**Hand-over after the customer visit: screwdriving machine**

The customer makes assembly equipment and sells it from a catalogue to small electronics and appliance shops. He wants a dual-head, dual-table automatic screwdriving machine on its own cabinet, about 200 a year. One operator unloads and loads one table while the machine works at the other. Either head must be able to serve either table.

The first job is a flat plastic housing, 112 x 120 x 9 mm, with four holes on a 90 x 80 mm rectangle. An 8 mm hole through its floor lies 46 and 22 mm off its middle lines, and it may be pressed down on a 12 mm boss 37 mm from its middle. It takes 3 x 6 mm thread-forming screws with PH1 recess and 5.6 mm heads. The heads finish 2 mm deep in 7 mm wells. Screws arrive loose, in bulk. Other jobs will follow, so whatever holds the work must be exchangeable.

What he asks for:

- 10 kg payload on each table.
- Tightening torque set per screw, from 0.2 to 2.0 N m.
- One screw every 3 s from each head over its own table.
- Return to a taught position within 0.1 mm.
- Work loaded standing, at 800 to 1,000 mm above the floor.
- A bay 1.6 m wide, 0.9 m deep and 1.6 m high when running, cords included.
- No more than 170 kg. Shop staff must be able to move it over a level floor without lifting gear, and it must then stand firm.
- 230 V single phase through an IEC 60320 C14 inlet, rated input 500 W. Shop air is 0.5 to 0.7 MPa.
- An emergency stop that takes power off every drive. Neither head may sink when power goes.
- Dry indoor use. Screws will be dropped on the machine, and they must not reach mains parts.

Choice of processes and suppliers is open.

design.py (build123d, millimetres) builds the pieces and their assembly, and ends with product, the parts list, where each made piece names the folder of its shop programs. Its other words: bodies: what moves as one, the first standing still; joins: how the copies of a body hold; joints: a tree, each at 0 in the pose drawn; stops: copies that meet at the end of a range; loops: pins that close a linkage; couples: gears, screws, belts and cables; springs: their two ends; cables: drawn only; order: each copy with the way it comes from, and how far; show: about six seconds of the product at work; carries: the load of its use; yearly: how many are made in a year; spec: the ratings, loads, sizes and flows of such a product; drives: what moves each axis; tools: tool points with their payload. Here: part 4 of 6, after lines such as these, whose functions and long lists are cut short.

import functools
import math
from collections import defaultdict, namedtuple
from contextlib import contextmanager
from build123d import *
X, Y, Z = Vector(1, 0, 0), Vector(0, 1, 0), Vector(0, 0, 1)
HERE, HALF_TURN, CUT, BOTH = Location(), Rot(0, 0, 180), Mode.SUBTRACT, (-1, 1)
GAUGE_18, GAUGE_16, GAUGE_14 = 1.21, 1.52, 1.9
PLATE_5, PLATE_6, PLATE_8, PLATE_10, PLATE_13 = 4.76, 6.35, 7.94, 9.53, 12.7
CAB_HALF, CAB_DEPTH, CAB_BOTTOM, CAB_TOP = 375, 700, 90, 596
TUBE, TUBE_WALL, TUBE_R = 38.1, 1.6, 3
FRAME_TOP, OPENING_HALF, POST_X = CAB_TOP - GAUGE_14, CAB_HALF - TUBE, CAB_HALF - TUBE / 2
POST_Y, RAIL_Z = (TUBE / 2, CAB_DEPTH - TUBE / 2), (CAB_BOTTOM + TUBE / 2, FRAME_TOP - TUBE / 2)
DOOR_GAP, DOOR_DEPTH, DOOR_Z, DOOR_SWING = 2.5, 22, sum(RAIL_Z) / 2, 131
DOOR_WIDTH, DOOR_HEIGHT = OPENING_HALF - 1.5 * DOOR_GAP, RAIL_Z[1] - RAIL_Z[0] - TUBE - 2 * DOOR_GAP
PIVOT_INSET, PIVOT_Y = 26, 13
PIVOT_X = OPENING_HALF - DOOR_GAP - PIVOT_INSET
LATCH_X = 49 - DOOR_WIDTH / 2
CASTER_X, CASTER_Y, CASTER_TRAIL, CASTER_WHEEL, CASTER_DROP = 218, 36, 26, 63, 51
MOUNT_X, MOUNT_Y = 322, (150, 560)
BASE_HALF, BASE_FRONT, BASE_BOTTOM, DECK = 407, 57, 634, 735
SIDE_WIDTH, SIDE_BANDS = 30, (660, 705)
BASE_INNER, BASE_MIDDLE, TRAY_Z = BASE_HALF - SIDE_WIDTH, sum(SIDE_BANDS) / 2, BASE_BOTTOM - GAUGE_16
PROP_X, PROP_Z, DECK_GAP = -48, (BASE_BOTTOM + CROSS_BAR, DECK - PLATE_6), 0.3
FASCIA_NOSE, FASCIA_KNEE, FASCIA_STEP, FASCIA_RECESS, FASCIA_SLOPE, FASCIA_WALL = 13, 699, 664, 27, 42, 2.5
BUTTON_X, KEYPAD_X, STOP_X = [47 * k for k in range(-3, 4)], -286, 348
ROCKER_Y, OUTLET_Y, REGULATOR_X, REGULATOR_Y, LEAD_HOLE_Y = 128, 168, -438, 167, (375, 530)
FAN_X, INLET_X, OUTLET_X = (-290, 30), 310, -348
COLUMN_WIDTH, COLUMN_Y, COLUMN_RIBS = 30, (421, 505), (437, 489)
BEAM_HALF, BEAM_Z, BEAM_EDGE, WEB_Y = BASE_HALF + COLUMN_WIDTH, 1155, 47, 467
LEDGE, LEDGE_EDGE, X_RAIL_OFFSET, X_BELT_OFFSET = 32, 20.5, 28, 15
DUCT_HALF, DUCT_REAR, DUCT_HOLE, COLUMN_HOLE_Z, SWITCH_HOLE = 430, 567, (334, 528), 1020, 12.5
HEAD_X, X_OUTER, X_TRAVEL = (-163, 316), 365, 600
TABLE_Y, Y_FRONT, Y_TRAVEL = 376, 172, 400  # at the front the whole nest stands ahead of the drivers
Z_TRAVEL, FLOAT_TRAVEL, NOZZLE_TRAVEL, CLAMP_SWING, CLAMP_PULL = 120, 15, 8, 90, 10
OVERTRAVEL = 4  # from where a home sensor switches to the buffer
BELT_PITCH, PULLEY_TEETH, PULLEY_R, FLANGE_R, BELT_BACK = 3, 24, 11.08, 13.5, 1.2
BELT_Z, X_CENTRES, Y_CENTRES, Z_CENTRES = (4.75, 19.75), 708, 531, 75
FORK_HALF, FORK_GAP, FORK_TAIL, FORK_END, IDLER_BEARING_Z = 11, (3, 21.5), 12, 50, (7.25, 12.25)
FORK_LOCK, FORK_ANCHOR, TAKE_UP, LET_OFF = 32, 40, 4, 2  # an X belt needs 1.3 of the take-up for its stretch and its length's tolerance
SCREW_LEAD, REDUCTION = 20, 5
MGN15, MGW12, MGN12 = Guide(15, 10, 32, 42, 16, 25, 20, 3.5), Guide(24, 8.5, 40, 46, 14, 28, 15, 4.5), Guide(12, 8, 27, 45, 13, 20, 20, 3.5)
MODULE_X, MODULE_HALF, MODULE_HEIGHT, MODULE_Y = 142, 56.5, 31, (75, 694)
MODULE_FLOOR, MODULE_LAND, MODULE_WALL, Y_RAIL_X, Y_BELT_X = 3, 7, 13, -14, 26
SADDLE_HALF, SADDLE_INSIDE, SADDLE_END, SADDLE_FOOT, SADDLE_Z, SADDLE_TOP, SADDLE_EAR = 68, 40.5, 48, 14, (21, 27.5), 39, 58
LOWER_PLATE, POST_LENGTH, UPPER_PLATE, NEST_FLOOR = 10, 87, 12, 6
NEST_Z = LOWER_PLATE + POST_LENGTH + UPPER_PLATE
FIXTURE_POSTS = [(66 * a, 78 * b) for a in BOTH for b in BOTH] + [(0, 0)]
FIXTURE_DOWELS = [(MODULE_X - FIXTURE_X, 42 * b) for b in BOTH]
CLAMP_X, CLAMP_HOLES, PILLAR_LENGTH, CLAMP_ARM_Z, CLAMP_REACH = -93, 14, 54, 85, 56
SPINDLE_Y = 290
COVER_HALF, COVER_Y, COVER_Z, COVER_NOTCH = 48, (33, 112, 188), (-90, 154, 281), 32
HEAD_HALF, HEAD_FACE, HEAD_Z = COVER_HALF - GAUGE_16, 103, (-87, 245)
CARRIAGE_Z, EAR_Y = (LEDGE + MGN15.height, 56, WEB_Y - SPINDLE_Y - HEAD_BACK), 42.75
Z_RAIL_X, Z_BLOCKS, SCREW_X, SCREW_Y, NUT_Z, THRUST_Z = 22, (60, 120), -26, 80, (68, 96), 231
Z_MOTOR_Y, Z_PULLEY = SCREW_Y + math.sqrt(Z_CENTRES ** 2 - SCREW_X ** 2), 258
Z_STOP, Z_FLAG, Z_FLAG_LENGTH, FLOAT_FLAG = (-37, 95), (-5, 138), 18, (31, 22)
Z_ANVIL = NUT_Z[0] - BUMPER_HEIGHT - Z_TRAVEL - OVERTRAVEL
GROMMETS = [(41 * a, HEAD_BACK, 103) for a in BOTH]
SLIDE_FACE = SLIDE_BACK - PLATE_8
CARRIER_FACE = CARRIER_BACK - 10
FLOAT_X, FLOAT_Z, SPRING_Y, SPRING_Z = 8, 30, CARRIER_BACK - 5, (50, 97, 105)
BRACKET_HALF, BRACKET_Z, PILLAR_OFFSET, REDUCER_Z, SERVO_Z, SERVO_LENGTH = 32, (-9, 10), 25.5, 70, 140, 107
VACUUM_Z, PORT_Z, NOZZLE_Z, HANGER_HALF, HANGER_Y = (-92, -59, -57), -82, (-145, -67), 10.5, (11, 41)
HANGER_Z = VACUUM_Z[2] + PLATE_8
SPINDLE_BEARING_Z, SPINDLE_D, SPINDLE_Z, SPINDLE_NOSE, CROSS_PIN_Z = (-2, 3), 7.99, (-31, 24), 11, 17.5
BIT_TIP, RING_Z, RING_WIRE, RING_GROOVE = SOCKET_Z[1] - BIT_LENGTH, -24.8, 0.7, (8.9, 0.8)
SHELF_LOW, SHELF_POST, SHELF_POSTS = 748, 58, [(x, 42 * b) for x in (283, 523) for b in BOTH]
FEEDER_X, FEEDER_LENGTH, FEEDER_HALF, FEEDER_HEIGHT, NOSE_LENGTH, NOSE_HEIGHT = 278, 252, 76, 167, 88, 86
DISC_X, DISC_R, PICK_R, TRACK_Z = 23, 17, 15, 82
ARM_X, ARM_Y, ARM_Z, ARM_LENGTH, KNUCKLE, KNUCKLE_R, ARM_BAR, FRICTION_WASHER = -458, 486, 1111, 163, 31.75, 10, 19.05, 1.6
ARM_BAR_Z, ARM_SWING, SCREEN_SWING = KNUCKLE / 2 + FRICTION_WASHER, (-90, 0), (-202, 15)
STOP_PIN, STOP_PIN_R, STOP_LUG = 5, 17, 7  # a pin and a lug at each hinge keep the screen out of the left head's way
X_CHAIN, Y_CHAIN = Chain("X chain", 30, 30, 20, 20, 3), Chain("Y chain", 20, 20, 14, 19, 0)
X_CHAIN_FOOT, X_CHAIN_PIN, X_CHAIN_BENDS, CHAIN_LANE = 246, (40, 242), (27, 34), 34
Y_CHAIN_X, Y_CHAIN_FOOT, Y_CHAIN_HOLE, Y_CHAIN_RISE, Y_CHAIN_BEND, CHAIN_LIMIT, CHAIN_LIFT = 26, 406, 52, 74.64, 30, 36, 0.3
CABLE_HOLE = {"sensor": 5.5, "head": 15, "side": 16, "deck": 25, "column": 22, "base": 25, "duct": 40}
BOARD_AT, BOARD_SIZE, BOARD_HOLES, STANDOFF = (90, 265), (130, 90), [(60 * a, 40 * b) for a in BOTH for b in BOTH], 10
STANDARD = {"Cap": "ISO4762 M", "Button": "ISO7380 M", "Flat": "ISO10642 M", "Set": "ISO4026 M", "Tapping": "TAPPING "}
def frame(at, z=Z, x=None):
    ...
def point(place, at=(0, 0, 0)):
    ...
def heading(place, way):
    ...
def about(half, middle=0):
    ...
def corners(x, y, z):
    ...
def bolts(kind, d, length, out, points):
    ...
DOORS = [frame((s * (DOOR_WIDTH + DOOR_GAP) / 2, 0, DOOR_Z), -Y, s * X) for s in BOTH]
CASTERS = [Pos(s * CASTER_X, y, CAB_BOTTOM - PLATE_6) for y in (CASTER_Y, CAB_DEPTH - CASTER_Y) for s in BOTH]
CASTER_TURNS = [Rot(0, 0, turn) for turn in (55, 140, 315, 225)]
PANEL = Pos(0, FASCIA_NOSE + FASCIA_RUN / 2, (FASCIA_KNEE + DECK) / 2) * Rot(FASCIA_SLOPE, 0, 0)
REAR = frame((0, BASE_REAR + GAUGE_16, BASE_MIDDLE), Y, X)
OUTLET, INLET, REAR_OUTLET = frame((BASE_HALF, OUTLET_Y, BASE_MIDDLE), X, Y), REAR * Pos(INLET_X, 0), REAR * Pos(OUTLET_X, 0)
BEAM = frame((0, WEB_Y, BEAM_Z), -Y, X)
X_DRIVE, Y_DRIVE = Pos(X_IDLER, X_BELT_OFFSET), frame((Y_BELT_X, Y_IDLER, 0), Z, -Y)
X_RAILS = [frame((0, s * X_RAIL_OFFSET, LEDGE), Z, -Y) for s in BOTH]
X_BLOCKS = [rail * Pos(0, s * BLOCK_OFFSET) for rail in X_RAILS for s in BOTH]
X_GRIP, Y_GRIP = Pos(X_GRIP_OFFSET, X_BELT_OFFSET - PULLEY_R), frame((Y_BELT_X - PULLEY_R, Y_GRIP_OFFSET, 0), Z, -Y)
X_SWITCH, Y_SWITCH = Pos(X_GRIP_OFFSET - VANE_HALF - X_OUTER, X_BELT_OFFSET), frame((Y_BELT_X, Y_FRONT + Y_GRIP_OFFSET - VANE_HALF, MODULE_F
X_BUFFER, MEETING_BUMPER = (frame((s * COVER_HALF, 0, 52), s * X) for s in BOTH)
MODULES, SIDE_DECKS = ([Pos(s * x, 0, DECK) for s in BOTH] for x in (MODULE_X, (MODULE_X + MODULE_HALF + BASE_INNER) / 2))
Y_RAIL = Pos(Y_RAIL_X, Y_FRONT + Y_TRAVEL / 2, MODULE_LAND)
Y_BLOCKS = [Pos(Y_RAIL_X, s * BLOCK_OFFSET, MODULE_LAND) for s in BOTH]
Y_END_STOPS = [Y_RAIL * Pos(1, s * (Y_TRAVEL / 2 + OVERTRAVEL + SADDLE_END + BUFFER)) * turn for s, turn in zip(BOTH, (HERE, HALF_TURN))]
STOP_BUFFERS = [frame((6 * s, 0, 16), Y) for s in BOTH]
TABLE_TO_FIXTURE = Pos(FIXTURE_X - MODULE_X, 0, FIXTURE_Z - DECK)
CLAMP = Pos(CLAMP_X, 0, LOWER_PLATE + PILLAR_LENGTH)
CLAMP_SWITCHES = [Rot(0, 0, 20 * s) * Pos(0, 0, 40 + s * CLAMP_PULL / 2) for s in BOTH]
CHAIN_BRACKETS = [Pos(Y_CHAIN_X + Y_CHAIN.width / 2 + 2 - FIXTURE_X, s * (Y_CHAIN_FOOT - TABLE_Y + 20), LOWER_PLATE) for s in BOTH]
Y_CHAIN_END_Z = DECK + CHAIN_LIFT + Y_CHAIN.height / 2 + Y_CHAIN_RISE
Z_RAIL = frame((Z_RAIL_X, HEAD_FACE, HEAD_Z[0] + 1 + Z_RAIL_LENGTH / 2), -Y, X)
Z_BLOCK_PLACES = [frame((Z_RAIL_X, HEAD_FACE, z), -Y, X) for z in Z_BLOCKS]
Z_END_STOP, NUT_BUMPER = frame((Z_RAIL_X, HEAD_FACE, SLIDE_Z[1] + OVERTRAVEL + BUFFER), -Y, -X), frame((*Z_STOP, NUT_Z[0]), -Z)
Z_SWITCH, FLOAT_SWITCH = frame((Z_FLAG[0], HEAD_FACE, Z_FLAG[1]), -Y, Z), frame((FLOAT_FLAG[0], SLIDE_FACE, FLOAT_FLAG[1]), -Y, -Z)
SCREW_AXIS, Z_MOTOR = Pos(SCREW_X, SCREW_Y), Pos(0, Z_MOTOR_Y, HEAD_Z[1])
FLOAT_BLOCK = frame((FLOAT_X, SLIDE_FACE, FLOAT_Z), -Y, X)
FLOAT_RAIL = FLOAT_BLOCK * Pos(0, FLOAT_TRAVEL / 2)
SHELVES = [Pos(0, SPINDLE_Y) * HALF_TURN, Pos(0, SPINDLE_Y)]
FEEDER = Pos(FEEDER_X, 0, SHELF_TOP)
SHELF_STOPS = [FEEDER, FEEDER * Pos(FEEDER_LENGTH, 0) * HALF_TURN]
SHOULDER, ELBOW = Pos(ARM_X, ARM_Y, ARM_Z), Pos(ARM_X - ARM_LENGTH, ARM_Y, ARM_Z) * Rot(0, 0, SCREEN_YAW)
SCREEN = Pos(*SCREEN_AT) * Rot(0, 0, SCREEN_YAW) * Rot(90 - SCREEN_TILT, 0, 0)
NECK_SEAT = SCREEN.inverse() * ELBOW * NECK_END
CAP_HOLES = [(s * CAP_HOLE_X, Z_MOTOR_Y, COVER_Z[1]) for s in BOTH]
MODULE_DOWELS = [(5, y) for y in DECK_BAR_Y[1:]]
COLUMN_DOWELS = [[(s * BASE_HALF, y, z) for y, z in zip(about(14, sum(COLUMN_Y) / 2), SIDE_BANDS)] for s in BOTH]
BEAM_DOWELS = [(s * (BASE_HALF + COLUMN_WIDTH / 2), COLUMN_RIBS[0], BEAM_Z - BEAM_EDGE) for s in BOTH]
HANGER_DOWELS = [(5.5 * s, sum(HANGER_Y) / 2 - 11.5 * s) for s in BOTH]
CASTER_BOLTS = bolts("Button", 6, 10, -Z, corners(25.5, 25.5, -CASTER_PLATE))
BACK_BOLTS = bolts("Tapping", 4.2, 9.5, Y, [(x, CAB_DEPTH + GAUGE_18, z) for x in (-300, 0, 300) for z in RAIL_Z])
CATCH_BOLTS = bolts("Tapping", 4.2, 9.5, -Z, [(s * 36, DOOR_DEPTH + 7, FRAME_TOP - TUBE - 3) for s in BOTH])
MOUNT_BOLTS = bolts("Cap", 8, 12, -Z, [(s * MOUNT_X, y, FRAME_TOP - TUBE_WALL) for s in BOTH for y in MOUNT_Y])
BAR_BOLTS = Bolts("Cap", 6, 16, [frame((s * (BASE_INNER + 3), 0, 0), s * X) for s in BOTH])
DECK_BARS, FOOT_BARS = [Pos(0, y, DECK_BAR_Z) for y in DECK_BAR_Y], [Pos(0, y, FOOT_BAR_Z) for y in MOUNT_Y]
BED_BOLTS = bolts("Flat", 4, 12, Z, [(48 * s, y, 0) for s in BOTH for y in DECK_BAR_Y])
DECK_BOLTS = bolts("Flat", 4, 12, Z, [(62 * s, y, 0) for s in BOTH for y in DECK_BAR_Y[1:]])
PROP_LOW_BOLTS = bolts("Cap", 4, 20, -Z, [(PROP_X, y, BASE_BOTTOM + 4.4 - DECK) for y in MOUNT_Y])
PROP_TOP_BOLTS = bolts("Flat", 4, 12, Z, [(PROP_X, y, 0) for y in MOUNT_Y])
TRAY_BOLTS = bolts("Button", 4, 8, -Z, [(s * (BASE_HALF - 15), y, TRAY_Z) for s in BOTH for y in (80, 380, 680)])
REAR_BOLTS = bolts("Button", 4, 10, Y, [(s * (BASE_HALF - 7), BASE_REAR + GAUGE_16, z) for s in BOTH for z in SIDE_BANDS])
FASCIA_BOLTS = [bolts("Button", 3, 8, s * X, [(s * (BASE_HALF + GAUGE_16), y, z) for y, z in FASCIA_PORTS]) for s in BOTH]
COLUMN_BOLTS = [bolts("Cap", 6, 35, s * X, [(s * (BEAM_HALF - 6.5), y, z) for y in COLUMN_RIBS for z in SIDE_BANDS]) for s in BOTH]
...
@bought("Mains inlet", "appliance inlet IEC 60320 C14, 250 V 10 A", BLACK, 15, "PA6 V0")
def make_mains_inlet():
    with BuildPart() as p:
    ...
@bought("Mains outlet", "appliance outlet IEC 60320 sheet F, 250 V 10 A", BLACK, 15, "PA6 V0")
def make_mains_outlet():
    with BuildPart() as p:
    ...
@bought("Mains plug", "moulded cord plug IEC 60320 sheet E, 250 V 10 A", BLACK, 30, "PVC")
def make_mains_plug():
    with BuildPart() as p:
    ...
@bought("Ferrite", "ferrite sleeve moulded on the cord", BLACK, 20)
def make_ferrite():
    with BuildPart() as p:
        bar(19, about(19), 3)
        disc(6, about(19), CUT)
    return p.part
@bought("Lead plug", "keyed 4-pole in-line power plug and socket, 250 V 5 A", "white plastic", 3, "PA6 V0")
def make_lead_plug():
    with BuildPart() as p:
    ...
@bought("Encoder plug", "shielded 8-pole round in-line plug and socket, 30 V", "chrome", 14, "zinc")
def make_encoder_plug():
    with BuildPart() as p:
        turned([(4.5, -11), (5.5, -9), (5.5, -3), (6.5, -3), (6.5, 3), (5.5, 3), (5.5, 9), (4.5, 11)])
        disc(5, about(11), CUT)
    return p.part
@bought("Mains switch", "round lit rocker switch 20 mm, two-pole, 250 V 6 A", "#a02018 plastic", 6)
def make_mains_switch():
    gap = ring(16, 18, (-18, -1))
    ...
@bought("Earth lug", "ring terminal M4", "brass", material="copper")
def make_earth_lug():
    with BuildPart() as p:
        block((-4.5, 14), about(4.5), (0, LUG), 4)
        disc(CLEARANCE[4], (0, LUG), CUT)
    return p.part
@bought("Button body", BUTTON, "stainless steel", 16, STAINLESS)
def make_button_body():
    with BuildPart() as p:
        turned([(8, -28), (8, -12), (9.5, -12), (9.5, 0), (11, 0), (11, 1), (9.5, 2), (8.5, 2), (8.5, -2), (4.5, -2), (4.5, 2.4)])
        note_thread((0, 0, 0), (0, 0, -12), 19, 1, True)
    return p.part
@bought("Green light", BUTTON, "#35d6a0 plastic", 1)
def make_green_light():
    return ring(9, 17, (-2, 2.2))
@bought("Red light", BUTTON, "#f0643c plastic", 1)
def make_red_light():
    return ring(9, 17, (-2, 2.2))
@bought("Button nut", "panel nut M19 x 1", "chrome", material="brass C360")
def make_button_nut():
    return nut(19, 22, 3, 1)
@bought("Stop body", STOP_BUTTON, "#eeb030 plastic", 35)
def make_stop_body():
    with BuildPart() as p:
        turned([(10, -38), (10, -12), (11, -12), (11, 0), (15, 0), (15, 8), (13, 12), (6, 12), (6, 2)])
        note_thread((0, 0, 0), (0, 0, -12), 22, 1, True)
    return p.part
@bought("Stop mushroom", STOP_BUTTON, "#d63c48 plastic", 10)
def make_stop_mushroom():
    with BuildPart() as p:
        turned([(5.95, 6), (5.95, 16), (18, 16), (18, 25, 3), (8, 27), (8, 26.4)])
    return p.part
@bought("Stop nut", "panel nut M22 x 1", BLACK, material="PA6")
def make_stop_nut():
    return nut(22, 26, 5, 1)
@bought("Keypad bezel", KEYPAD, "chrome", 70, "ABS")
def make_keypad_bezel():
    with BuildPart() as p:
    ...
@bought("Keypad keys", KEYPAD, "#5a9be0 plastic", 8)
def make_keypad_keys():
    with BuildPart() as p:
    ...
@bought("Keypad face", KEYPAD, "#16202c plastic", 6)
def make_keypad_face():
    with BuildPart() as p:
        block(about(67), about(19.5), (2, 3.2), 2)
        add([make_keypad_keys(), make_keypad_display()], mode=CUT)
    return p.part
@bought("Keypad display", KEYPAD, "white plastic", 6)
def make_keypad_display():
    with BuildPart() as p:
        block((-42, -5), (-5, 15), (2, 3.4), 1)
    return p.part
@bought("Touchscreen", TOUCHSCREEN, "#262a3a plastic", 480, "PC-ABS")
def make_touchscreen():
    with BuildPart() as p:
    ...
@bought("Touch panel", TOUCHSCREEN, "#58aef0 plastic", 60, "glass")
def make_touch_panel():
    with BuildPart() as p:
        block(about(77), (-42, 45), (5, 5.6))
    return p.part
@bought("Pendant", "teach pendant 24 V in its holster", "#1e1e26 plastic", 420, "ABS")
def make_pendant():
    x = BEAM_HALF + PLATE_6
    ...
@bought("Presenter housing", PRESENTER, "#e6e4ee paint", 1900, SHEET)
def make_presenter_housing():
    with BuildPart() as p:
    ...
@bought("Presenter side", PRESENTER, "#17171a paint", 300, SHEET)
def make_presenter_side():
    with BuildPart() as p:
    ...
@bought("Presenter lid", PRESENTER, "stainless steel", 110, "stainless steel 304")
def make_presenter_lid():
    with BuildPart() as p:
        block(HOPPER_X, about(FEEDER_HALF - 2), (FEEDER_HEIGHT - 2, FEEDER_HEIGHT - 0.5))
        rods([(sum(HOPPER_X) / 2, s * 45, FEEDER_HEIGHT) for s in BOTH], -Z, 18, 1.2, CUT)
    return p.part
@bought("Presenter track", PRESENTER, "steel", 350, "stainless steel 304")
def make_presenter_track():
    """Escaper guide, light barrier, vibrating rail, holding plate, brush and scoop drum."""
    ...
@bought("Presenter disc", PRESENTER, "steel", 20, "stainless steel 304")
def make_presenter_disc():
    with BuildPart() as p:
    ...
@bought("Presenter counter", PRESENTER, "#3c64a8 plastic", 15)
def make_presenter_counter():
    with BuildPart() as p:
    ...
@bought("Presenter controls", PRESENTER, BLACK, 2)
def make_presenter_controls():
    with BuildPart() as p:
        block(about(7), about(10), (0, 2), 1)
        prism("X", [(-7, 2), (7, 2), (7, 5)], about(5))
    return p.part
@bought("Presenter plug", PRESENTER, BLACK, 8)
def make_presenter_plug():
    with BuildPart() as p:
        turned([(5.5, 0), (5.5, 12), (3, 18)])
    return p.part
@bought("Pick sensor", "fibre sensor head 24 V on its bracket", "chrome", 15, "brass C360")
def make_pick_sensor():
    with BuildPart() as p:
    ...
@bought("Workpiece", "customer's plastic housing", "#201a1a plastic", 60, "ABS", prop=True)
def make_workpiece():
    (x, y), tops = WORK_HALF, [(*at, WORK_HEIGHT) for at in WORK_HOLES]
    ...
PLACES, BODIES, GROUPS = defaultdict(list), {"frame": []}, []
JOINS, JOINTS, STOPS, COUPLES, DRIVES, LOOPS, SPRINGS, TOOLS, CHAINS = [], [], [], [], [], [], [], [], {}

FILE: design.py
class Bench:
    """Records the place, body and step of each copy. Places and ways are given from the sub-assembly's own origin."""

    def __init__(self, steps, place=HERE, body="frame"):
        self.steps, self.place, self.body = steps, place, body

    def at(self, place=HERE, body=None):
        return Bench(self.steps, self.place * place, body or self.body)

    def copy(self, name, place=HERE, body=None):
        PLACES[name].append(self.place * place)
        label = f"{name}-{len(PLACES[name])}"
        BODIES.setdefault(body or self.body, []).append(label)
        return label

    def step(self, copies, way=Z, travel=60):
        if isinstance(way, list) and isinstance(way[0], tuple):
            how = {"path": [heading(self.place, move) for move in way]}
        else:
            how = {"in_place": way} if isinstance(way, str) else {"from": heading(self.place, way), "travel": travel}
        self.steps.append({"put": copies, **(how if self.steps else {})})
        return copies

    def put(self, name, place=HERE, way=Z, travel=60, **joined):
        label = self.step([self.copy(name, place)], way, travel)[0]
        JOINS.extend([label, other, how] for how, others in joined.items() for other in ([others] if isinstance(others, str) else others))
        return label

    def many(self, name, places, way=Z, travel=60):
        return self.step([self.copy(name, place) for place in places], way, travel)

    def unit(self, *parts, way=Z, travel=60):
        """The parts of one bought unit, each a name or (name, place, body)."""
        return self.step([self.copy(*([part] if isinstance(part, str) else part)) for part in parts], way, travel)

    def screw(self, *patterns, path=None):
        for b in patterns:
            name = screw_name(*b[:3])
            PIECES[name] = {"bought": f"{STANDARD[b.kind]}{b.d}x{b.length}"}
            copies = self.many(name, b.seats, path or heading(b.seats[0], Z), b.length + 8)
        return copies

    def dowel(self, d, length, points, way, into):
        PIECES[f"Dowel {d}x{length}"] = {"bought": f"ISO2338 {d}x{length}"}
        pins = self.many(f"Dowel {d}x{length}", [frame(p, way) for p in points], way, length + 5)
        JOINS.extend([pin, into, "press"] for pin in pins)
        return pins

    def bush(self, hole, points, way, into, length=3):
        name = f"Cable bush {CABLE_HOLE[hole]}x{length}"
        PIECES[name] = {"bought": f"rubber cable grommet for a {CABLE_HOLE[hole]} mm hole, sleeve {length} long", "finish": "black rubber", "material": "rubber"}
        JOINS.extend([bush, into, "press"] for bush in self.many(name, [frame(p, way) for p in points], way, length + 27))

    def clinch(self, b, depth, into):  # the sheet flows into the nut's undercut as it is pressed
        """Nuts in the far face of a sheet, at a depth under the heads of its screws."""
        places = [seat * frame((0, 0, -depth), -Z) for seat in b.seats]
        JOINS.extend([one, into, "press"] for one in self.many(f"Clinch nut M{b.d}", places, heading(places[0], Z), 8))

    def earth(self, b):
        self.many("Earth lug", [seat * Pos(0, 0, -LUG) for seat in b.seats], heading(b.seats[0], Z), 10)
        self.screw(b)

    def bearing(self, name, place, inner, outer, way=Z):
        return self.unit((f"{name} inner", place, inner), (f"{name} outer", place, outer), way=way, travel=40)

    def bumper(self, place, name="Bumper"):
        return self.at(place).put(name, travel=20)

    @contextmanager
    def aside(self, name, way=Z, travel=100):
        """What is built on the side, and then brought in as one."""
        GROUPS.append(name)
        label, side = f"{name} {GROUPS.count(name)}", Bench([], self.place, self.body)
        yield side
        self.steps.append({"group": label, "steps": side.steps})
        self.step([f"@{label}"], way, travel)

    def joint(self, name, kind, at=(0, 0, 0), axis=Z, span=None, **more):
        """A joint from this bench's body to a body of the joint's name; gives the bench for that body."""
        JOINTS.append({"name": name, "type": kind, "on": self.body, "moves": name, "at": point(self.place, at), "axis": heading(self.place, axis), **({"range": list(span)} if span else {}), **more})
        return self.at(body=name)

    def run(self, *points):
        """Corners of a cable that is laid straight from one to the next."""
        return [(self.body, Vector(point(self.place, p)), True) for p in points]

    def sweep(self, *points):
        """Points that a cable curves through."""
        return [(self.body, Vector(point(self.place, p)), False) for p in points]


def stops(joint, *pairs):
    span = next(j["range"] for j in JOINTS if j["name"] == joint)
    STOPS.extend({"joint": joint, "at": end, "between": list(pair)} for end, pair in zip(span, pairs) if pair)


def drive(joint, by, rated, peak, speed, **more):
    DRIVES.append({"joint": joint, "by": list(by), "rated": rated, "peak": peak, "speed": speed, **more})


def build_cabinet(main):
    with main.aside("cabinet") as b:
        def corner(s, y, way, rails):
            with b.at(Pos(s * POST_X, y, CAB_BOTTOM)).aside("post", way) as g:
                plate = g.put("Foot plate")
                g.put("Weld nut", Pos(0, 0, PLATE_5), weld=plate)
                return g.put("Cabinet post", Pos(0, 0, PLATE_5), weld=[plate, *rails])

        first = corner(-1, POST_Y[0], Z, [])
        sides = [b.put("Side rail", Pos(-POST_X, CAB_DEPTH / 2, RAIL_Z[0]), Y, weld=first)]
        second = corner(-1, POST_Y[1], Y, sides)
        fronts, backs = ([b.put(name, Pos(0, y, RAIL_Z[0]), X, weld=leg)] for name, y, leg in zip(("Sill rail", "Back rail"), POST_Y, (first, second)))
        third = corner(1, POST_Y[0], X, fronts)
        sides.append(b.put("Side rail", Pos(POST_X, CAB_DEPTH / 2, RAIL_Z[0]), X, weld=third))
        fourth = corner(1, POST_Y[1], X, backs + sides[1:])
        b.put("Cabinet floor", Pos(0, 0, CAB_BOTTOM + TUBE), Z, 500, weld=fronts + backs + sides)
        fronts.append(b.put("Lintel rail", Pos(0, POST_Y[0], RAIL_Z[1]), weld=[first, third]))
        backs.append(b.put("Back rail", Pos(0, POST_Y[1], RAIL_Z[1]), weld=[second, fourth]))
        sides += [b.put("Side rail", Pos(s * POST_X, CAB_DEPTH / 2, RAIL_Z[1]), weld=legs) for s, legs in zip(BOTH, ([first, second], [third, fourth]))]
        for y in MOUNT_Y:
            b.put("Cross rail", Pos(0, y, RAIL_Z[1]), weld=sides[2:])
        b.put("Cabinet top", weld=[fronts[1], backs[1], *sides[2:]])
        for s, rails in zip(BOTH, (sides[::2], sides[1::2])):
            b.put("Cabinet side", Pos(s * (CAB_HALF - TUBE_R - GAUGE_18 / 2), 0), s * X, weld=rails)
            b.put("Caster bearer", Pos(s * CASTER_X, 0, CAB_BOTTOM - PLATE_6), -Z, weld=[fronts[0], backs[0]])
        for place in (Pos(s * POST_X, y) for s in BOTH for y in POST_Y):
            with b.at(place).aside("foot", -Z) as g:
                g.unit("Foot pad", "Foot stem")
                g.put("Foot lock nut", Pos(0, 0, CAB_BOTTOM - 8))
        for n, (place, turn) in enumerate(zip(CASTERS, CASTER_TURNS), 1):
            axle, c = (CASTER_TRAIL, 0, -CASTER_DROP), b.at(place)
            c.unit("Caster plate", ("Caster fork", turn, f"swivel {n}"), ("Caster wheel", turn * frame(axle, Y), f"caster {n}"), way=-Z, travel=100)
            c.joint(f"swivel {n}", "hinge", (0, 0, -10)).at(turn).joint(f"caster {n}", "hinge", axle, Y)
            for seat in CASTER_BOLTS.seats:
                c.screw(CASTER_BOLTS._replace(seats=[seat]), path=[(0, 0, -10.3), (2 * seat.position.X, 2 * seat.position.Y, 0), (0, 0, -100)])
        catch = b.put("Door catch", Pos(0, 0, FRAME_TOP - TUBE), -Z)
        b.screw(CATCH_BOLTS)
        for s, name, place in zip(BOTH, ("Left door", "Right door"), DOORS):
            for up, member, z in zip((1, -1), fronts, RAIL_Z):
                b.put("Pivot bush", frame((s * PIVOT_X, PIVOT_Y, z + up * TUBE / 2), up * Z), up * Z, 20, press=member)
            leaf = b.joint(name.lower(), "hinge", (s * PIVOT_X, PIVOT_Y, DOOR_Z), s * Z, (0, DOOR_SWING)).at(place)
            flanges = [frame((DOOR_WIDTH / 2 - PIVOT_INSET, e * (DOOR_HEIGHT / 2 - GAUGE_18), -PIVOT_Y), -e * Y) for e in BOTH]
            with leaf.aside("door") as g:
                panel = g.put(name)
                for flange in flanges:
                    g.at(flange).put("Clinch nut M5", travel=10, press=panel)
                if s > 0:
                    g.put("Flush handle", Pos(LATCH_X, 0))
                    g.many("Nut M3", [frame((LATCH_X, e * 47, -GAUGE_18), -Z) for e in BOTH], -Z)
            leaf.screw(*[bolts("Cap", 5, 12, Z, [(0, 0, 2)]).on(flange) for flange in flanges])
            stops(leaf.body, (panel, catch))  # the catch's magnet also keeps the door shut


def build_base(main):
    with main.aside("base") as b:
        left = b.put("Left base side")
        b.many("Foot bar", FOOT_BARS, X)
        right = b.put("Right base side", way=X)
        for s, side in zip(BOTH, (left, right)):
            b.bush("side", [(s * BASE_HALF, y, BASE_MIDDLE) for y in LEAD_HOLE_Y], s * X, side)
            b.bush("side", [(s * BASE_INNER, y, BASE_MIDDLE) for y in LEAD_HOLE_Y], -s * X, side)
            b.bush("base", [(s * BASE_INNER, sum(COLUMN_Y) / 2, BASE_MIDDLE)], -s * X, side, SIDE_WIDTH + 3)
        b.screw(*[BAR_BOLTS._replace(seats=[seat]).on(*FOOT_BARS) for seat in BAR_BOLTS.seats])
        b.many("Bed post", [Pos(s * MODULE_X + PROP_X, y, PROP_Z[0]) for s in BOTH for y in MOUNT_Y])
        b.screw(PROP_LOW_BOLTS.on(*MODULES))
        b.earth(FRAME_EARTH)
        with b.aside("electrics", -Z) as t:
            tray = t.put("Electrics tray")
            t.clinch(TRAY_EARTH, LUG + GAUGE_16, tray)
            for name, (_, _, _, spots) in CASES.items():
                t.clinch(CASE_BOLTS[name].on(*[Pos(*spot, BASE_BOTTOM) for spot in spots]), 1.5 + GAUGE_16, tray)
            board = t.at(Pos(*BOARD_AT, TRAY_Z + STANDOFF))
            JOINS.extend([pillar, tray, "press"] for pillar in board.many("Standoff", [Pos(x, y, -STANDOFF) for x, y in BOARD_HOLES], -Z))
            for name, (_, _, _, spots) in CASES.items():
                for spot in spots:
                    here = t.at(Pos(*spot, BASE_BOTTOM))
                    here.unit(name, *(("Breaker", "Contactor", "Safety relay", "Terminal block") if name == "DIN rail" else ()))
                    here.screw(CASE_BOLTS[name])
            board.put("IO board")
            board.screw(BOARD_BOLTS)
            t.earth(TRAY_EARTH)
        b.screw(TRAY_BOLTS)
        b.many("Rubber mount", [Pos(s * MOUNT_X, y, CAB_TOP) for s in BOTH for y in MOUNT_Y], -Z)
        bars = b.many("Deck bar", DECK_BARS)
        b.screw(*[BAR_BOLTS._replace(seats=[seat]).on(*DECK_BARS) for seat in BAR_BOLTS.seats])
        for (x, y), member in zip(MODULE_DOWELS, bars[1:]):
            b.dowel(6, 20, [point(module, (x, y, MODULE_FLOOR - 20)) for module in MODULES], Z, member)
        for s, side, spots in zip(BOTH, (left, right), COLUMN_DOWELS):
            b.dowel(5, 12, [(x - 9 * s, y, z) for x, y, z in spots], s * X, side)
    main.screw(MOUNT_BOLTS, path=[(0, 0, -80), (0, CAB_DEPTH, 0)])
    with main.aside("cabinet back", Y, 120) as g:
        g.clinch(CABINET_EARTH, LUG + GAUGE_18, g.put("Cabinet back"))
        g.earth(CABINET_EARTH)
    main.screw(BACK_BOLTS, path=[(0, 120, 0)])
    with main.aside("fascia", -Y) as f:
        f.put("Fascia")
        under = frame((0, 0, -FASCIA_WALL), -Z)
        for x in BUTTON_X:
            here = f.at(PANEL * Pos(x, 0))
            here.unit("Button body", "Green light" if abs(x) == BUTTON_X[-1] else "Red light")
            here.put("Button nut", under, -Z, 30)
        here = f.at(PANEL * Pos(STOP_X, 0))
        here.unit("Stop body", "Stop mushroom")
        here.put("Stop nut", under, -Z, 40)
        here = f.at(PANEL * Pos(KEYPAD_X, 0))
        here.unit("Keypad bezel", "Keypad keys", "Keypad face", "Keypad display")
        here.many("Nut M3", [Pos(s * 65, 0) * under for s in BOTH], -Z, 20)
    for s, screws in zip(BOTH, FASCIA_BOLTS):
        main.put("Fascia cap", Pos(s * (BASE_HALF + GAUGE_16 / 2) - GAUGE_16 / 2, 0), s * X)
        main.screw(screws)
    with main.at(REAR).aside("rear panel") as r:
        r.clinch(SOCKET_BOLTS.on(Pos(INLET_X, 0)), 3 + GAUGE_16, r.put("Rear panel"))
        r.earth(PANEL_EARTH.seen_from(REAR))
        r.at(REAR.inverse() * INNER_LUG).put("Earth lug")
        r.at(REAR.inverse() * INNER_LUG).put("Nut M4", Pos(0, 0, LUG))
        for x in FAN_X:
            r.put("Fan", Pos(x, 0), -Z)
            r.screw(FAN_BOLTS.on(Pos(x, 0)))
        socket = r.at(Pos(OUTLET_X, 0))
        rear_outlet = socket.put("Mains outlet")
        socket.screw(OUTLET_BOLTS)
    main.screw(REAR_BOLTS)
    for name, place in (("Mains inlet", INLET), ("Mains outlet", OUTLET)):
        outlet = main.at(place).put(name)
        main.at(place).screw(SOCKET_BOLTS)
    for place, socket in ((OUTLET, outlet), (REAR_OUTLET, rear_outlet)):
        main.at(place).put("Mains plug", press=socket)  # held by its contacts, and pulled by hand
    main.put("Mains switch", frame((BASE_HALF, ROCKER_Y, BASE_MIDDLE), X), X, snap=right)
    main.put("Regulator bracket", way=-X)
    main.screw(REGULATOR_BOLTS)
    air = main.at(Pos(REGULATOR_X, REGULATOR_Y, DECK))
    parts = air.unit("Regulator", "Regulator bowl", "Regulator drain", ("Regulator gauge", frame((0, 0, -23), -X)), way=-Z)
    air.put("Regulator nut")
    air.put("Air elbow", frame((0, -34, -20), -Y, (1, 0, -1.7)), -Y, press=parts[0])


def fit_axis_motor(b, axis, centres, sockets=HERE):
    """Motor and pulley of one X or Y axis. The bench stands at the idler, on the piece that carries both."""
    motor = b.at(Pos(-centres, 0, -PLATE_6))
    with motor.aside("axis motor", -Z, 110) as g:
        parts = g.unit(("Axis motor", sockets), ("Axis rotor", HERE, f"{axis} motor"), ("Axis encoder", sockets))
        shaft = g.joint(f"{axis} motor", "hinge")
        wheel = shaft.put("Drive pulley")
        shaft.screw(PULLEY_SCREW)
    motor.screw(MOTOR_BOLTS)
    drive(axis, parts[:2], 80, 170, 800)
    return wheel


def fit_tensioner(b, axis, seat, wheel, way):
    with b.aside("tensioner", way, 70) as g:
        fork = g.put("Idler fork")
        with g.aside("idler", -X, 40) as i:
            idler = i.joint(f"{axis} idler", "hinge", (0, 0, IDLER_BEARING_Z[1])).put("Idler")
            for z in IDLER_BEARING_Z:
                JOINS.append([i.bearing("Idler bearing", Pos(0, 0, z), None, f"{axis} idler")[1], idler, "press"])
            i.put("Idler spacer", Pos(0, 0, FORK_GAP[0]), -Z)
            i.put("Idler spacer", Pos(0, 0, IDLER_BEARING_Z[1] + 5))
        g.dowel(5, 24, [(0, 0, 0.25)], Z, fork)
        g.screw(JACK_SCREW)
    b.dowel(5, 16, [(FORK_ANCHOR, 0, -6)], Z, seat)
    b.screw(FORK_BOLT)
    band = b.put(f"{axis[0]} belt", way="threaded")
    COUPLES.append({"follows": f"{axis} idler", "drive": f"{axis} motor", "between": [idler, wheel], "belt": band})
    return band


def belt_couple(axis, wheel, band, grip, sign):
    COUPLES.insert(0, {"follows": f"{axis} motor", "drive": axis, "ratio": sign * 360 / (PULLEY_TEETH * BELT_PITCH), "between": [wheel, grip], "belt": band})


def fit_end_stop(b):
    with b.aside("end stop", Z, 40) as g:
        g.put("End stop")
        buffers = [g.bumper(place, "Buffer") for place in STOP_BUFFERS]
    b.screw(END_STOP_BOLTS)
    return buffers[0]


def fit_sensor(b, place):
    b.at(place).put("Slot sensor", travel=12)
    b.at(place).screw(SWITCH_BOLTS)


def fit_chain_foot(b, chain, place):
    b.at(place).put(f"{chain.name} foot")
    b.at(place).screw(CHAIN_FOOT_BOLTS)


def build_deck(main):
    middle = main.at(Pos(0, 0, DECK))
    plate = middle.put("Centre deck")
    middle.screw(DECK_BOLTS)
    for place in Y_CHAIN_FEET:
        fit_chain_foot(main, Y_CHAIN, place)
        main.at(place).put("Deck seal", Pos(-Y_CHAIN_HOLE, 0), press=plate)  # held by its rubber's own oversize
    main.many("Side deck", SIDE_DECKS)
    main.screw(DECK_BOLTS.on(*SIDE_DECKS))


def build_y_module(main, k):
    axis = f"Y{k + 1}"
    with main.at(MODULES[k]).aside("Y bed", Z, 130) as m:
        plate = m.put("Y bed")
        wheel = fit_axis_motor(m.at(Y_DRIVE), axis, Y_CENTRES)
        m.at(Y_SWITCH).bush("sensor", [(SWITCH_HOLE, 0, -MODULE_FLOOR - PLATE_6)], -Z, plate, 9)
    m = main.at(MODULES[k])
    m.screw(BED_BOLTS, PROP_TOP_BOLTS)
    m.put("Y housing")
    m.screw(HOUSING_BOLTS)
    band = fit_tensioner(m.at(Y_DRIVE), axis, plate, wheel, Z)
    fit_sensor(m, Y_SWITCH)
    m.put("Y rail", Y_RAIL)
    m.screw(Y_RAIL_BOLTS.on(Y_RAIL))
    table = m.at(Pos(0, TABLE_Y)).joint(axis, "slide", (Y_RAIL_X, 0, SADDLE_Z[0] - 7), Y, about(Y_TRAVEL / 2 + OVERTRAVEL, Y_RAIL.position.Y - TABLE_Y))
    for s, place in zip(BOTH, Y_BLOCKS):
        table.put("Y block", place, s * Y, 290)
    with table.aside("saddle") as g:
        saddle = g.put("Y saddle")
        belt_couple(axis, wheel, band, g.put("Y belt grip", Y_GRIP, -Z), -1)
        g.screw(Y_GRIP_BOLTS.on(Y_GRIP))
    table.screw(BLOCK_BOLTS[MGW12].on(*Y_BLOCKS))
    stops(axis, *[(saddle, fit_end_stop(m.at(place))) for place in Y_END_STOPS])
    for s, shift, screws in zip(BOTH, (0, MODULE_Y[1] - MODULE_Y[0] + GAUGE_14), CAP_LOW_BOLTS):
        m.put("Y end cap", Pos(0, shift), s * Y)
        m.screw(screws)
    m.put("Y cover")
    m.screw(*CAP_HIGH_BOLTS)
    table = table.at(HERE if k else HALF_TURN)
    top = table.put("Table plate")
    table.screw(TABLE_BOLTS)
    build_fixture(table.at(TABLE_TO_FIXTURE), k, top)


def build_fixture(f, k, table_plate):
    s, n = BOTH[k], k + 1
    f.dowel(6, 16, [(x, y, -7.5) for x, y in FIXTURE_DOWELS], Z, table_plate)
    with f.aside("fixture") as g:
        g.put("Fixture base")
        g.many("Fixture post", [Pos(x, y, LOWER_PLATE) for x, y in FIXTURE_POSTS])
        g.many("Clamp pillar", [Pos(CLAMP_X + x, y, z) for x, y, z in corners(CLAMP_HOLES, CLAMP_HOLES, LOWER_PLATE)])
        g.screw(POST_LOW_BOLTS, RISER_LOW_BOLTS)
        bracket = g.at(CHAIN_BRACKETS[k])
        with bracket.aside("chain bracket", Z, 40) as t:
            t.clinch(Y_CHAIN_BOLTS, Y_CHAIN.width + 4 + GAUGE_14, t.put("Chain bracket"))
        bracket.screw(CHAIN_BRACKET_BOLTS)
        g.put("Y chain end", g.place.inverse() * frame((s * Y_CHAIN_X, Y_CHAIN_FOOT, Y_CHAIN_END_Z), Z, Y), -X)
        bracket.screw(Y_CHAIN_BOLTS)
        base, opened = g.at(CLAMP), Rot(0, 0, -s * CLAMP_SWING)
        piston = base.joint(f"clamp pull {n}", "slide", (0, 0, 45), -Z, (0, CLAMP_PULL))
        arm = piston.joint(f"clamp swing {n}", "hinge", (0, 0, 45), s * Z, (0, CLAMP_SWING)).at(opened)
        ports_back = HERE if k else HALF_TURN
        switches = [("Clamp switch", ports_back * place) for place in CLAMP_SWITCHES]
        parts = base.unit(("Clamp cylinder", ports_back), ("Clamp piston", HERE, piston.body), ("Clamp rod", opened, arm.body), *switches)
        base.screw(CYLINDER_BOLTS)
    f.many("Washer", [seat * Pos(0, 0, -WASHER) for seat in FIXTURE_BOLTS.seats], Z, 15)
    f.screw(FIXTURE_BOLTS)
    f.put("Fixture top")
    f.screw(POST_TOP_BOLTS)
    nest = f.put("Nest")
    f.screw(NEST_BOLTS)
    f.put("Workpiece", Pos(0, 0, NEST_Z + NEST_FLOOR), rests=nest)
    arm = f.at(CLAMP * opened, arm.body)
    with arm.aside("clamp arm") as g:
        g.put("Clamp arm")
        g.bumper(CLAMP_PAD, "Buffer")
    arm.screw(CLAMP_ARM_BOLT)
    drive(piston.body, parts[:2], 160, 220, 100)
    drive(arm.body, parts[1:3], 0.3, 0.5, 360)  # one piston does both: a helical groove in the cylinder swings the rod before it pulls
    stops(piston.body, parts[:2], parts[:2])
    TOOLS.append({"on": nest, "at": point(f.place, (0, 0, NEST_Z + NEST_FLOOR)), "payload_kg": 10})


def build_gantry(main):
    for s, name, screws, (x, y, z) in zip(BOTH, ("Left column", "Right column"), COLUMN_BOLTS, BEAM_DOWELS):
        upright = main.put(name, way=s * X)
        main.bush("column", [(x, COLUMN_Y[1], COLUMN_HOLE_Z)], Y, upright, 23)
        main.screw(screws)
        main.dowel(5, 12, [(x, y, z - 7)], Z, upright)
    main.earth(COLUMN_EARTH)
    with main.at(BEAM).aside("beam", Y) as b:
        beam, ends, belts, wheels = b.put("Beam"), (HERE, HALF_TURN), [], []
        for n, turn in enumerate(ends, 1):
            fit_sensor(b, turn * X_SWITCH)
            wheels.append(fit_axis_motor(b.at(turn * X_DRIVE), f"X{n}", X_CENTRES, turn * Rot(0, 0, -90)))
            b.at(turn * X_SWITCH).bush("sensor", [(SWITCH_HOLE, 0, WEB_Y - COLUMN_Y[1])], -Z, beam, COLUMN_Y[1] - WEB_Y)
        for n, (turn, wheel) in enumerate(zip(ends, wheels), 1):  # in between the ledges, then across
            belts.append((wheel, fit_tensioner(b.at(turn * X_DRIVE), f"X{n}", beam, wheel, [(0, -10, 0), (0, 0, 80)]), b.steps.pop()))
        b.steps.extend(laid for _, _, laid in belts)
        b.many("X rail", X_RAILS)
        b.screw(X_RAIL_BOLTS.on(*X_RAILS))
        for k, (s, x, turn) in enumerate(zip(BOTH, HEAD_X, ends)):
            c = b.joint(f"X{k + 1}", "slide", (x, 0, LEDGE + 8), X, sorted((s * (X_OUTER + OVERTRAVEL) - x, s * (X_OUTER - X_TRAVEL) - x)), after={f"X{2 - k}": -s * X_OUTER - HEAD_X[1 - k]}).at(Pos(x, 0) * turn)
            c.many("Guide block", X_BLOCKS, -X, 360)
            with c.aside("carriage", [(0, 0, 17), (0, -5, 0), (0, 0, 100)]) as g:  # the vane goes in between the blocks, then across
                plate = g.put("X carriage")
                g.dowel(3, 18, [(0, e * EAR_Y, CARRIAGE_Z[2] - 12) for e in BOTH], Z, plate)
                belt_couple(c.body, *belts[k][:2], g.put("X belt grip", X_GRIP, -Z), -s)
                g.screw(X_GRIP_BOLTS.on(X_GRIP))
                g.bumper(MEETING_BUMPER, "Head bumper")  # inward, the controller ends the stroke and keeps the heads apart
                stops(c.body, *[(g.bumper(X_BUFFER, "Buffer"), f"Beam cap-{k + 1}"), None][::-s])
            c.screw(BLOCK_BOLTS[MGN15].on(*X_BLOCKS))
        b.many("Cover post", [Pos(*at) for at in COVER_POSTS])
        b.put("Beam cover")
        b.screw(BEAM_COVER_BOLTS)
    with main.aside("left cap", -X) as g:
        g.put("Beam cap", Pos(-BEAM_HALF - PLATE_6, 0))
        g.at(SHOULDER).put("Arm knuckle", way=-X)
        g.at(SHOULDER).screw(KNUCKLE_BOLTS)
    main.put("Beam cap", Pos(BEAM_HALF, 0), X)
    main.screw(*BEAM_CAP_BOLTS)
    main.earth(BEAM_EARTH)
    with main.aside("duct") as g:
        duct = g.put("Cable duct")
        g.clinch(DUCT_EARTH, LUG + GAUGE_16, duct)
        g.earth(DUCT_EARTH)
        g.clinch(CHAIN_FOOT_BOLTS.on(*X_CHAIN_FEET), 2.5 + GAUGE_16, duct)
        g.bush("duct", [(s * DUCT_HOLE[0], DUCT_HOLE[1], BEAM_Z + BEAM_EDGE + GAUGE_16) for s in BOTH], Z, duct)
    main.screw(DUCT_BOLTS)
    for place in X_CHAIN_FEET:
        fit_chain_foot(main, X_CHAIN, place)
    main.put("Pendant", way=X)
    main.screw(PENDANT_BOLTS)

def build_head(main, k):
    s, n = BOTH[k], k + 1
    h = main.at(Pos(HEAD_X[k], SPINDLE_Y, BEAM_Z), f"X{n}")
    slide = h.joint(f"Z{n}", "slide", (Z_RAIL_X, HEAD_FACE - 8, sum(Z_BLOCKS) / 2), Z, (-Z_TRAVEL - OVERTRAVEL, OVERTRAVEL))
    spindle = h.at(SCREW_AXIS).joint(f"Z{n} screw", "hinge", (0, 0, THRUST_Z))
    with h.aside("head plate", -Y) as g:
        plate = g.put("Head plate")
        JOINS.extend([boot, plate, "press"] for boot in g.many("Lead boot", [frame(at, Y) for at in GROMMETS], Y))  # held by their rubber's own oversize
        g.put("Screw foot", way=-Y)
        g.screw(SCREW_FOOT_BOLTS)
        with g.aside("stop screw", -Z, 60) as t:
            t.put("Stop screw", Z_STOP_SCREW.seats[0])
            t.put("Nut M4", frame((*Z_STOP, HEAD_Z[0]), -Z))
        for z in (6.4, 3.2):  # two nuts, jammed on its tip, are the bumper's anvil
            stop = g.put("Nut M4", Pos(*Z_STOP, Z_ANVIL - z))
        g.put("Z rail", Z_RAIL, -Y)
        g.screw(Z_RAIL_BOLTS.on(Z_RAIL))
    h.screw(HEAD_BOLTS)
    slide.many("Guide block", Z_BLOCK_PLACES, Z, 220)
    upper = fit_end_stop(h.at(Z_END_STOP))
    with slide.aside("ball screw", Z, 340) as g:
        ball_nut, shaft = g.unit(("Ball nut", SCREW_AXIS), ("Ball screw", SCREW_AXIS, spindle.body))
        g.put("Nut bracket", way=-Z, travel=180)
        g.screw(NUT_BOLTS.on(SCREW_AXIS))
        stops(slide.body, (g.bumper(NUT_BUMPER), stop), (f"Z slide-{n}", upper))
        JOINS.append([g.bearing("Bearing", SCREW_AXIS * Pos(0, 0, HEAD_Z[0] + 7), spindle.body, h.body, -Z)[0], shaft, "press"])
    fit_sensor(h, Z_SWITCH)
    with h.aside("Z drive") as g:
        g.put("Z motor plate")
        with g.at(SCREW_AXIS).aside("thrust bearing", -Z) as t:
            t.put("Thrust housing")
            t.bearing("Thrust bearing", HERE, spindle.body, None)
        g.screw(THRUST_BOLTS.on(SCREW_AXIS))
        motor = g.at(Z_MOTOR).unit(("Z motor", HERE if k else HALF_TURN), ("Z rotor", HERE, f"Z{n} motor"), "Z brake", way=-Z)
        g.screw(MOTOR_BOLTS.on(Z_MOTOR))
    h.screw(MOTOR_PLATE_BOLTS)
    spindle.put("Bearing lock nut")
    wheels = []
    for side in (h.at(Pos(0, Z_MOTOR_Y)).joint(f"Z{n} motor", "hinge", (0, 0, HEAD_Z[1])), spindle):
        wheels.append(side.put("Z pulley", Pos(0, 0, Z_PULLEY)))
        side.screw(Z_PULLEY_SCREW.on(Pos(0, 0, Z_PULLEY)))
    band = h.put("Z belt", frame((0, Z_MOTOR_Y, Z_PULLEY), Z, (-SCREW_X, Z_MOTOR_Y - SCREW_Y, 0)), "wound")  # endless: it goes on together with the second pulley
    COUPLES.append({"follows": spindle.body, "drive": slide.body, "ratio": -360 / SCREW_LEAD, "between": [shaft, ball_nut], "unit": True})
    COUPLES.append({"follows": f"Z{n} motor", "drive": spindle.body, "between": wheels, "belt": band})
    drive(slide.body, motor[:2], 150, 330, 400, brake=True)
    with slide.aside("Z slide", -Y) as g:
        g.put("Z slide")
        g.put("Z flag", way=Y)
        g.screw(Z_FLAG_BOLTS)
    slide.screw(BLOCK_BOLTS[MGN15].on(*Z_BLOCK_PLACES), NUT_BRACKET_BOLTS)
    slide.put("Float rail", FLOAT_RAIL, -Y)
    slide.screw(FLOAT_RAIL_BOLTS.on(FLOAT_RAIL))
    fit_sensor(slide, FLOAT_SWITCH)
    build_driver(slide, k)
    with h.aside("head cap", Y, 170) as g:
        cap = g.put("Head cap")
        g.clinch(X_CHAIN_BOLTS[k], X_CHAIN_BOLTS[k].seats[0].position.Y - COVER_Y[2] + GAUGE_14, cap)
        g.bush("head", CAP_HOLES, -Z, cap)
    h.screw(HEAD_CAP_BOLTS)
    with h.aside("head cover", Z, 380) as g:
        g.put("Right head cover", way=X, weld=g.put("Left head cover"))
    h.screw(*HEAD_COVER_BOLTS, FILTER_BOLTS[1 - k].on(Pos(2 * s, 0))._replace(length=8))
    h.put("Vacuum filter", frame(point(FILTER_BOLTS[k].seats[0], (0, 0, -2)), s * X, s * Y), s * X)
    h.screw(FILTER_BOLTS[k])
    if not k:
        h.many("Chain spacer", [seat * Pos(0, 0, -CHAIN_LANE - 5) for seat in X_CHAIN_BOLTS[k].seats], Y)
    h.put("X chain end", Pos(s * X_CHAIN_PIN[0], X_CHAIN_FEET[k].position.Y - SPINDLE_Y, X_CHAIN_PIN[1]), Y)
    h.screw(X_CHAIN_BOLTS[k])


def build_driver(slide, k):
    n, outward = k + 1, HERE if k else HALF_TURN
    f = slide.joint(f"float {n}", "slide", (FLOAT_X, SLIDE_FACE - 6, FLOAT_Z), Z, (0, FLOAT_TRAVEL))
    spin = f.joint(f"spindle {n}", "hinge", (0, 0, SPINDLE_BEARING_Z[1]), -Z)
    servo = f.joint(f"servo {n}", "hinge", (0, 0, SERVO_Z), -Z)
    tip = f.joint(f"nozzle {n}", "slide", (0, 0, PORT_Z), Z, (0, NOZZLE_TRAVEL))
    with f.aside("spindle", [(0, 0, 64), (0, -120, 0)]) as g:
        bracket = g.put("Driver bracket")
        for z in SPINDLE_BEARING_Z[::-1]:
            JOINS.append([g.bearing("Bearing", Pos(0, 0, z), spin.body, None, -Z)[1], bracket, "press"])
        t = g.at(body=spin.body)
        t.put("Spindle shaft", way=-Z)
        catch = t.put("Bit ring", Pos(0, 0, RING_Z), "opened")
        t.put("Spindle spacer")
        t.dowel(3, 24, [(0, 12, CROSS_PIN_Z)], -Y, t.unit("Coupling hub", "Coupling slider", "Coupling")[0])
        with g.aside("carrier", Y) as t:
            t.dowel(3, 16, [(FLOAT_FLAG[0], CARRIER_FACE, FLOAT_FLAG[1])], Y, t.put("Driver carrier"))
            runner_block = t.put("Float block", FLOAT_BLOCK, Y)
            t.screw(BLOCK_BOLTS[MGN12].on(FLOAT_BLOCK))
        g.screw(BRACKET_BOLTS)
    seat = slide.put("Spring seat", way=-Y)
    slide.screw(SPRING_SEAT_BOLTS)
    ends = [Pos(FLOAT_X, SPRING_Y, z) for z in SPRING_Z]
    SPRINGS.append({"copy": slide.put("Float spring", ends[0], [(0, -20, 0), (0, 0, 80)]), "from": [slide.body, point(f.place * ends[1])], "to": [f.body, point(f.place * ends[0])]})
    stops(f.body, (f.put("Spring rod", ends[0], Z, 70), seat), (runner_block, seat))
    with f.aside("driver") as g:
        g.put("Reducer plate")
        g.many("Driver pillar", [Pos(*at) for at in corners(PILLAR_OFFSET, PILLAR_OFFSET, BRACKET_Z[1])], -Z)
        g.screw(PILLAR_TOP_BOLTS)
        gears = g.unit("Reducer housing", "Reducer ring", ("Reducer sun", HERE, servo.body), ("Reducer output", HERE, spin.body))
        g.screw(REDUCER_BOLTS)
        motor = g.unit(("Servo motor", outward), ("Servo rotor", HERE, servo.body), ("Servo encoder", outward))
        g.screw(SERVO_BOLTS)
        g.at(body=servo.body).screw(SUN_SCREW)
    f.screw(PILLAR_LOW_BOLTS)
    spin.screw(COUPLING_SCREW)
    with f.aside("hanger", -Z, 30) as t:
        hanger = t.put("Nozzle hanger")
        for z, way in ((HANGER_Z + 6, -Z), (BRACKET_Z[0] - 6, Z)):
            t.dowel(3, 10, [(x, y, z) for x, y in HANGER_DOWELS], way, hanger)
    f.put("Nozzle arm", way=-Z, travel=30)
    f.screw(HANGER_BOLTS)
    bit = spin.put("Bit", way=[(0, 0, -45), (0, -150, 0)], snap=catch)
    with f.at(outward).aside("vacuum head", [(0, 0, -97), (0, -150, 0)]) as t:
        chamber = t.put("Vacuum body")
        t.put("Shaft seal", press=chamber)
        spring = t.put("Nozzle spring", Pos(0, 0, VACUUM_Z[1] - NOZZLE_SPRING[2]), -Z)
        nozzle = t.at(body=tip.body).put("Nozzle", way=-Z)
        stops(tip.body, (nozzle, t.put("Nozzle screw", NOZZLE_SCREW.seats[0], -X)), (nozzle, chamber))
        t.put("Vacuum fitting", frame(point(VACUUM_PORT.seats[0]), X, Y), X)
    f.screw(SPIGOT_SCREW)
    SPRINGS.append({"copy": spring, "from": [f.body, point(f.place, (0, 0, VACUUM_Z[1]))], "to": [tip.body, point(f.place, (0, 0, VACUUM_Z[1] - NOZZLE_SPRING[2]))]})
    COUPLES.append({"follows": servo.body, "drive": spin.body, "ratio": REDUCTION, "between": gears[2:], "unit": True})
    drive(spin.body, motor[:2], 2.9, 8.6, 3600)
    TOOLS.append({"on": bit, "at": point(f.place, (0, 0, NOZZLE_Z[0])), "payload_kg": 0.02})


def chain_headings(chain, bend, reach, rise):
    """The slope of each link: flat, then round the bend, then in a slight arch, and on round to a level end at reach and rise from the fixed one."""
    def slopes(start, last):
        return [max(min((k - start) * bend, last - chain.camber * (chain.links - k)), 180 - (CHAIN_LIMIT - 1) * (chain.links - k), 0) for k in range(chain.links)]

    def miss(start, last):
        return chain.pitch * sum(complex(math.cos(a), math.sin(a)) for a in map(math.radians, slopes(start, last))) - complex(reach, rise)

    flat = (chain.links - 1 + reach / chain.pitch - 180 / bend) / 2
    start, last = min(((flat - k / 2, slope) for k in range(10) for slope in range(50, 200, 10)), key=lambda guess: abs(miss(*guess)))
    for _ in range(40):
        off = miss(start, last)
        a, b = (miss(start + 1e-5, last) - off) * 1e5, (miss(start, last + 1e-5) - off) * 1e5
        det = (a.conjugate() * b).imag
        start, last = start - 0.6 * (off.conjugate() * b).imag / det, last - 0.6 * (a.conjugate() * off).imag / det
    return slopes(start, last)


@functools.cache
def chain_turns(axis, travel):
    chain, bend, foot, end, _ = CHAINS[axis]
    reach, _, rise = point(foot.inverse(), Vector(end) + (X if axis[0] == "X" else Y) * travel)
    slopes = chain_headings(chain, bend, reach, rise)
    return [b - a for a, b in zip([0, *slopes], slopes)]


def build_chain(main, axis, chain, bend, foot, end):
    link = main.at(foot * Pos(0, 0, chain.height / 2 + CHAIN_LIFT))
    CHAINS[axis] = (chain, bend, link.place, end, [])
    for k, turn in enumerate(chain_turns(axis, 0), 1):
        link = link.joint(f"{axis} link {k}", "hinge", axis=-Y, span=(round(-turn - 3 * (k > 1), 1), round(CHAIN_LIMIT - turn, 1)), limp=True).at(Rot(0, -turn, 0))
        link.put(f"{chain.name} link", way="threaded")  # each link snaps over the pins of the one before
        CHAINS[axis][4].append(link)
        link = link.at(Pos(chain.pitch, 0))
    LOOPS.append({"between": [link.body, axis], "at": list(end), "axis": heading(link.place, Y)})


def build_shelf(main, k):
    b = main.at(SHELVES[k])
    b.put("Shelf riser", way=X)
    b.screw(RISER_BOLTS)
    with b.aside("shelf") as g:
        g.put("Lower shelf")
        g.many("Shelf post", [Pos(x, y, SHELF_LOW + PLATE_10) for x, y in SHELF_POSTS])
        g.screw(SHELF_LOW_BOLTS)
    b.screw(SHELF_BOLTS)
    shelf = b.put("Upper shelf")
    b.screw(SHELF_TOP_BOLTS)
    b.many("Shelf stop", SHELF_STOPS)
    b.screw(SHELF_STOP_BOLTS.on(*SHELF_STOPS))
    f = b.at(FEEDER)
    index = f.joint(f"presenter {k + 1}", "hinge", (DISC_X, 0, TRACK_Z))
    with f.aside("presenter") as g:
        parts = g.unit("Presenter housing", ("Presenter disc", Pos(DISC_X, 0, TRACK_Z), index.body), *[("Presenter side", Pos(0, s * (FEEDER_HALF - 1))) for s in BOTH], "Presenter lid", "Presenter track", "Presenter counter",
                       ("Presenter controls", Pos(232, -45, FEEDER_HEIGHT)), ("Presenter plug", frame((FEEDER_LENGTH, 0, 26), X)))
        if not k:
            g.put("Pick sensor", way=-X)
            g.screw(SENSOR_BOLT)
    JOINS.append([parts[0], shelf, "rests"])
    b.screw(*[screws.on(place) for screws in FEEDER_SCREWS for place in SHELF_STOPS])
    drive(index.body, parts[:2], 0.05, 0.1, 360)


def build_screen(main):
    b = main.at(SHOULDER)
    arm = b.joint("screen arm", "hinge", span=ARM_SWING, holds_by=["Friction washer-1", "Arm knuckle-1"])
    screen = arm.at(Pos(-ARM_LENGTH, 0)).joint("screen", "hinge", span=SCREEN_SWING, holds_by=["Friction washer-3", "Screen neck-1"])
    washers = [Pos(0, 0, KNUCKLE / 2), Pos(0, 0, -ARM_BAR_Z)]
    for e, washer in zip((1, -1), washers):
        arm.put("Friction washer", washer, e * Z)
    lower = Pos(0, 0, -ARM_BAR_Z - ARM_BAR)
    arm.put("Arm bar", Rot(180, 0, 0) * lower, -X)
    with arm.aside("lower arm", -X) as g:
        pins = g.dowel(STOP_PIN, 16, [(x, 0, -ARM_BAR_Z - 8) for x in (-STOP_PIN_R, STOP_PIN_R - ARM_LENGTH)], Z, g.put("Arm bar", lower))
    stops(arm.body, None, (pins[0], "Arm knuckle-1"))
    stops(screen.body, None, ("Screen neck-1", pins[1]))
    for hinge in (arm, arm.at(Pos(-ARM_LENGTH, 0))):
        if hinge is not arm:
            with main.at(body=screen.body).aside("screen", -X) as g:
                box = g.at(SCREEN)
                box.put("Screen box")
                box.unit("Touchscreen", "Touch panel")
                box.screw(SCREEN_BOLTS)
                with box.aside("screen lid", -Z) as t:
                    lid = t.put("Screen lid")
                    for screws in LID_BOLTS:
                        t.clinch(screws, GAUGE_18 + GAUGE_14, lid)
                    t.put("Screen spreader", NECK_SEAT)
                    t.screw(SPREADER_BOLTS.on(NECK_SEAT))
                    neck = t.at(SCREEN.inverse() * ELBOW)
                    neck.put("Screen neck", way=Y)
                    neck.screw(NECK_BOLTS)
                box.screw(*LID_BOLTS)
            hinge.many("Friction washer", washers, -X)
        hinge.put("Hinge cap")
        hinge.put("Hinge nut", way=-Z)
        hinge.screw(HINGE_BOLT)


ORDER = Bench([])
build_cabinet(ORDER)
build_base(ORDER)
build_deck(ORDER)
for k, s in enumerate(BOTH):
    build_y_module(ORDER, k)
for k, s in enumerate(BOTH):
    build_chain(ORDER, f"Y{k + 1}", Y_CHAIN, Y_CHAIN_BEND, Y_CHAIN_FEET[k], (s * Y_CHAIN_X, Y_CHAIN_FOOT, Y_CHAIN_END_Z))
    build_shelf(ORDER, k)
build_gantry(ORDER)
for k, s in enumerate(BOTH):
    build_head(ORDER, k)
for k, s in enumerate(BOTH):
    build_chain(ORDER, f"X{k + 1}", X_CHAIN, X_CHAIN_BENDS[k], X_CHAIN_FEET[k], (HEAD_X[k] + s * X_CHAIN_PIN[0], X_CHAIN_FEET[k].position.Y, BEAM_Z + X_CHAIN_PIN[1]))
build_screen(ORDER)

# ---------------------------------------------------------------- Cables and air lines

CABLES = []
POWER, SIGNAL, EARTH, AIR, CLEAR = "black rubber", "grey plastic", "#7fb02a plastic", "blue plastic", "#efe9d6 plastic"
WIRING_Z = (692, 695, 698, 701, 704)  # layers under the deck bars
FREE_TERMINALS = {(name, k): iter(ORDER.at(Pos(*spot, BASE_BOTTOM)).run(*terminals(name))) for name in CASES for k, spot in enumerate(CASES[name][3])}
Lead = namedtuple("Lead", "d finish in_column in_chain")
LEADS = {"servo": Lead(6, POWER, (0, 0), (8, -3)), "servo encoder": Lead(5, POWER, (0, -6.3), (8, 3.5)), "Z motor": Lead(5, POWER, (5.3, -3.4), (-8, -3.5)),
         "brake": Lead(3, POWER, (4.9, 5), (-8.5, 3)), "Z": Lead(3, SIGNAL, (1.6, 4.8), (-4, 3)), "float": Lead(3, SIGNAL, (-1.6, 4.8), (-1.5, -2)), "vacuum": Lead(4, AIR, (6.3, 1.4), (2.5, 3)),
         "X motor": Lead(5, POWER, (-5.3, -3.4), None), "X encoder": Lead(4, SIGNAL, (-6.3, 1.4), None), "X": Lead(3, SIGNAL, (-4.9, 5), None), "earth": Lead(3, EARTH, (0, 8), None)}


def cable(d, finish, stations):
    """Lays one cable through its stations; corners are rounded to four diameters."""
    through = []
    for k, (body, at, corner) in enumerate(stations):
        before, after = stations[max(k - 1, 0)][1], stations[min(k + 1, len(stations) - 1)][1]
        legs = [leg for leg in (at - before, after - at) if leg.length]
        come, go = legs[0].normalized(), legs[-1].normalized()
        if corner and come.get_angle(go) > 2:
            room = [leg.length * (0.495 if stations[n][2] and 0 < n < len(stations) - 1 else 0.97) for leg, n in zip(legs, (k - 1, k + 1))]
            cut = min(4 * d * max(math.tan(math.radians(come.get_angle(go) / 2)), 0.3), *room)
            ways = [(at - come * cut, come), (at + go * cut, go)]
        else:
            ways = [(at, (come * legs[-1].length + go * legs[0].length).normalized())]
        through += [[body, [round(v, 2) for v in p], [round(v, 4) for v in way]] for p, way in ways]
    CABLES.append({"d": d, "finish": finish, "through": through})


def wire(d, finish, start, end):
    """Joins two ends across the base, each given from its terminal onward. From a bare terminal the cable rises first."""
    level = WIRING_Z[-1 - len(CABLES) % (len(WIRING_Z) if d < 4 else 3 if d < 6 else 1)]
    start, end = (side + ORDER.run((side[0][1].X, side[0][1].Y, level)) * (len(side) == 1) for side in (start, end))
    a, b = start[-1][1], end[-1][1]
    elbow = ORDER.run((a.X, b.Y, max(a.Z, b.Z))) * (min(abs(a.X - b.X), abs(a.Y - b.Y)) > 8 * d)
    cable(d, finish, start + elbow + end[::-1])


def terminal(name, k=0):
    return [next(FREE_TERMINALS[name, k])]
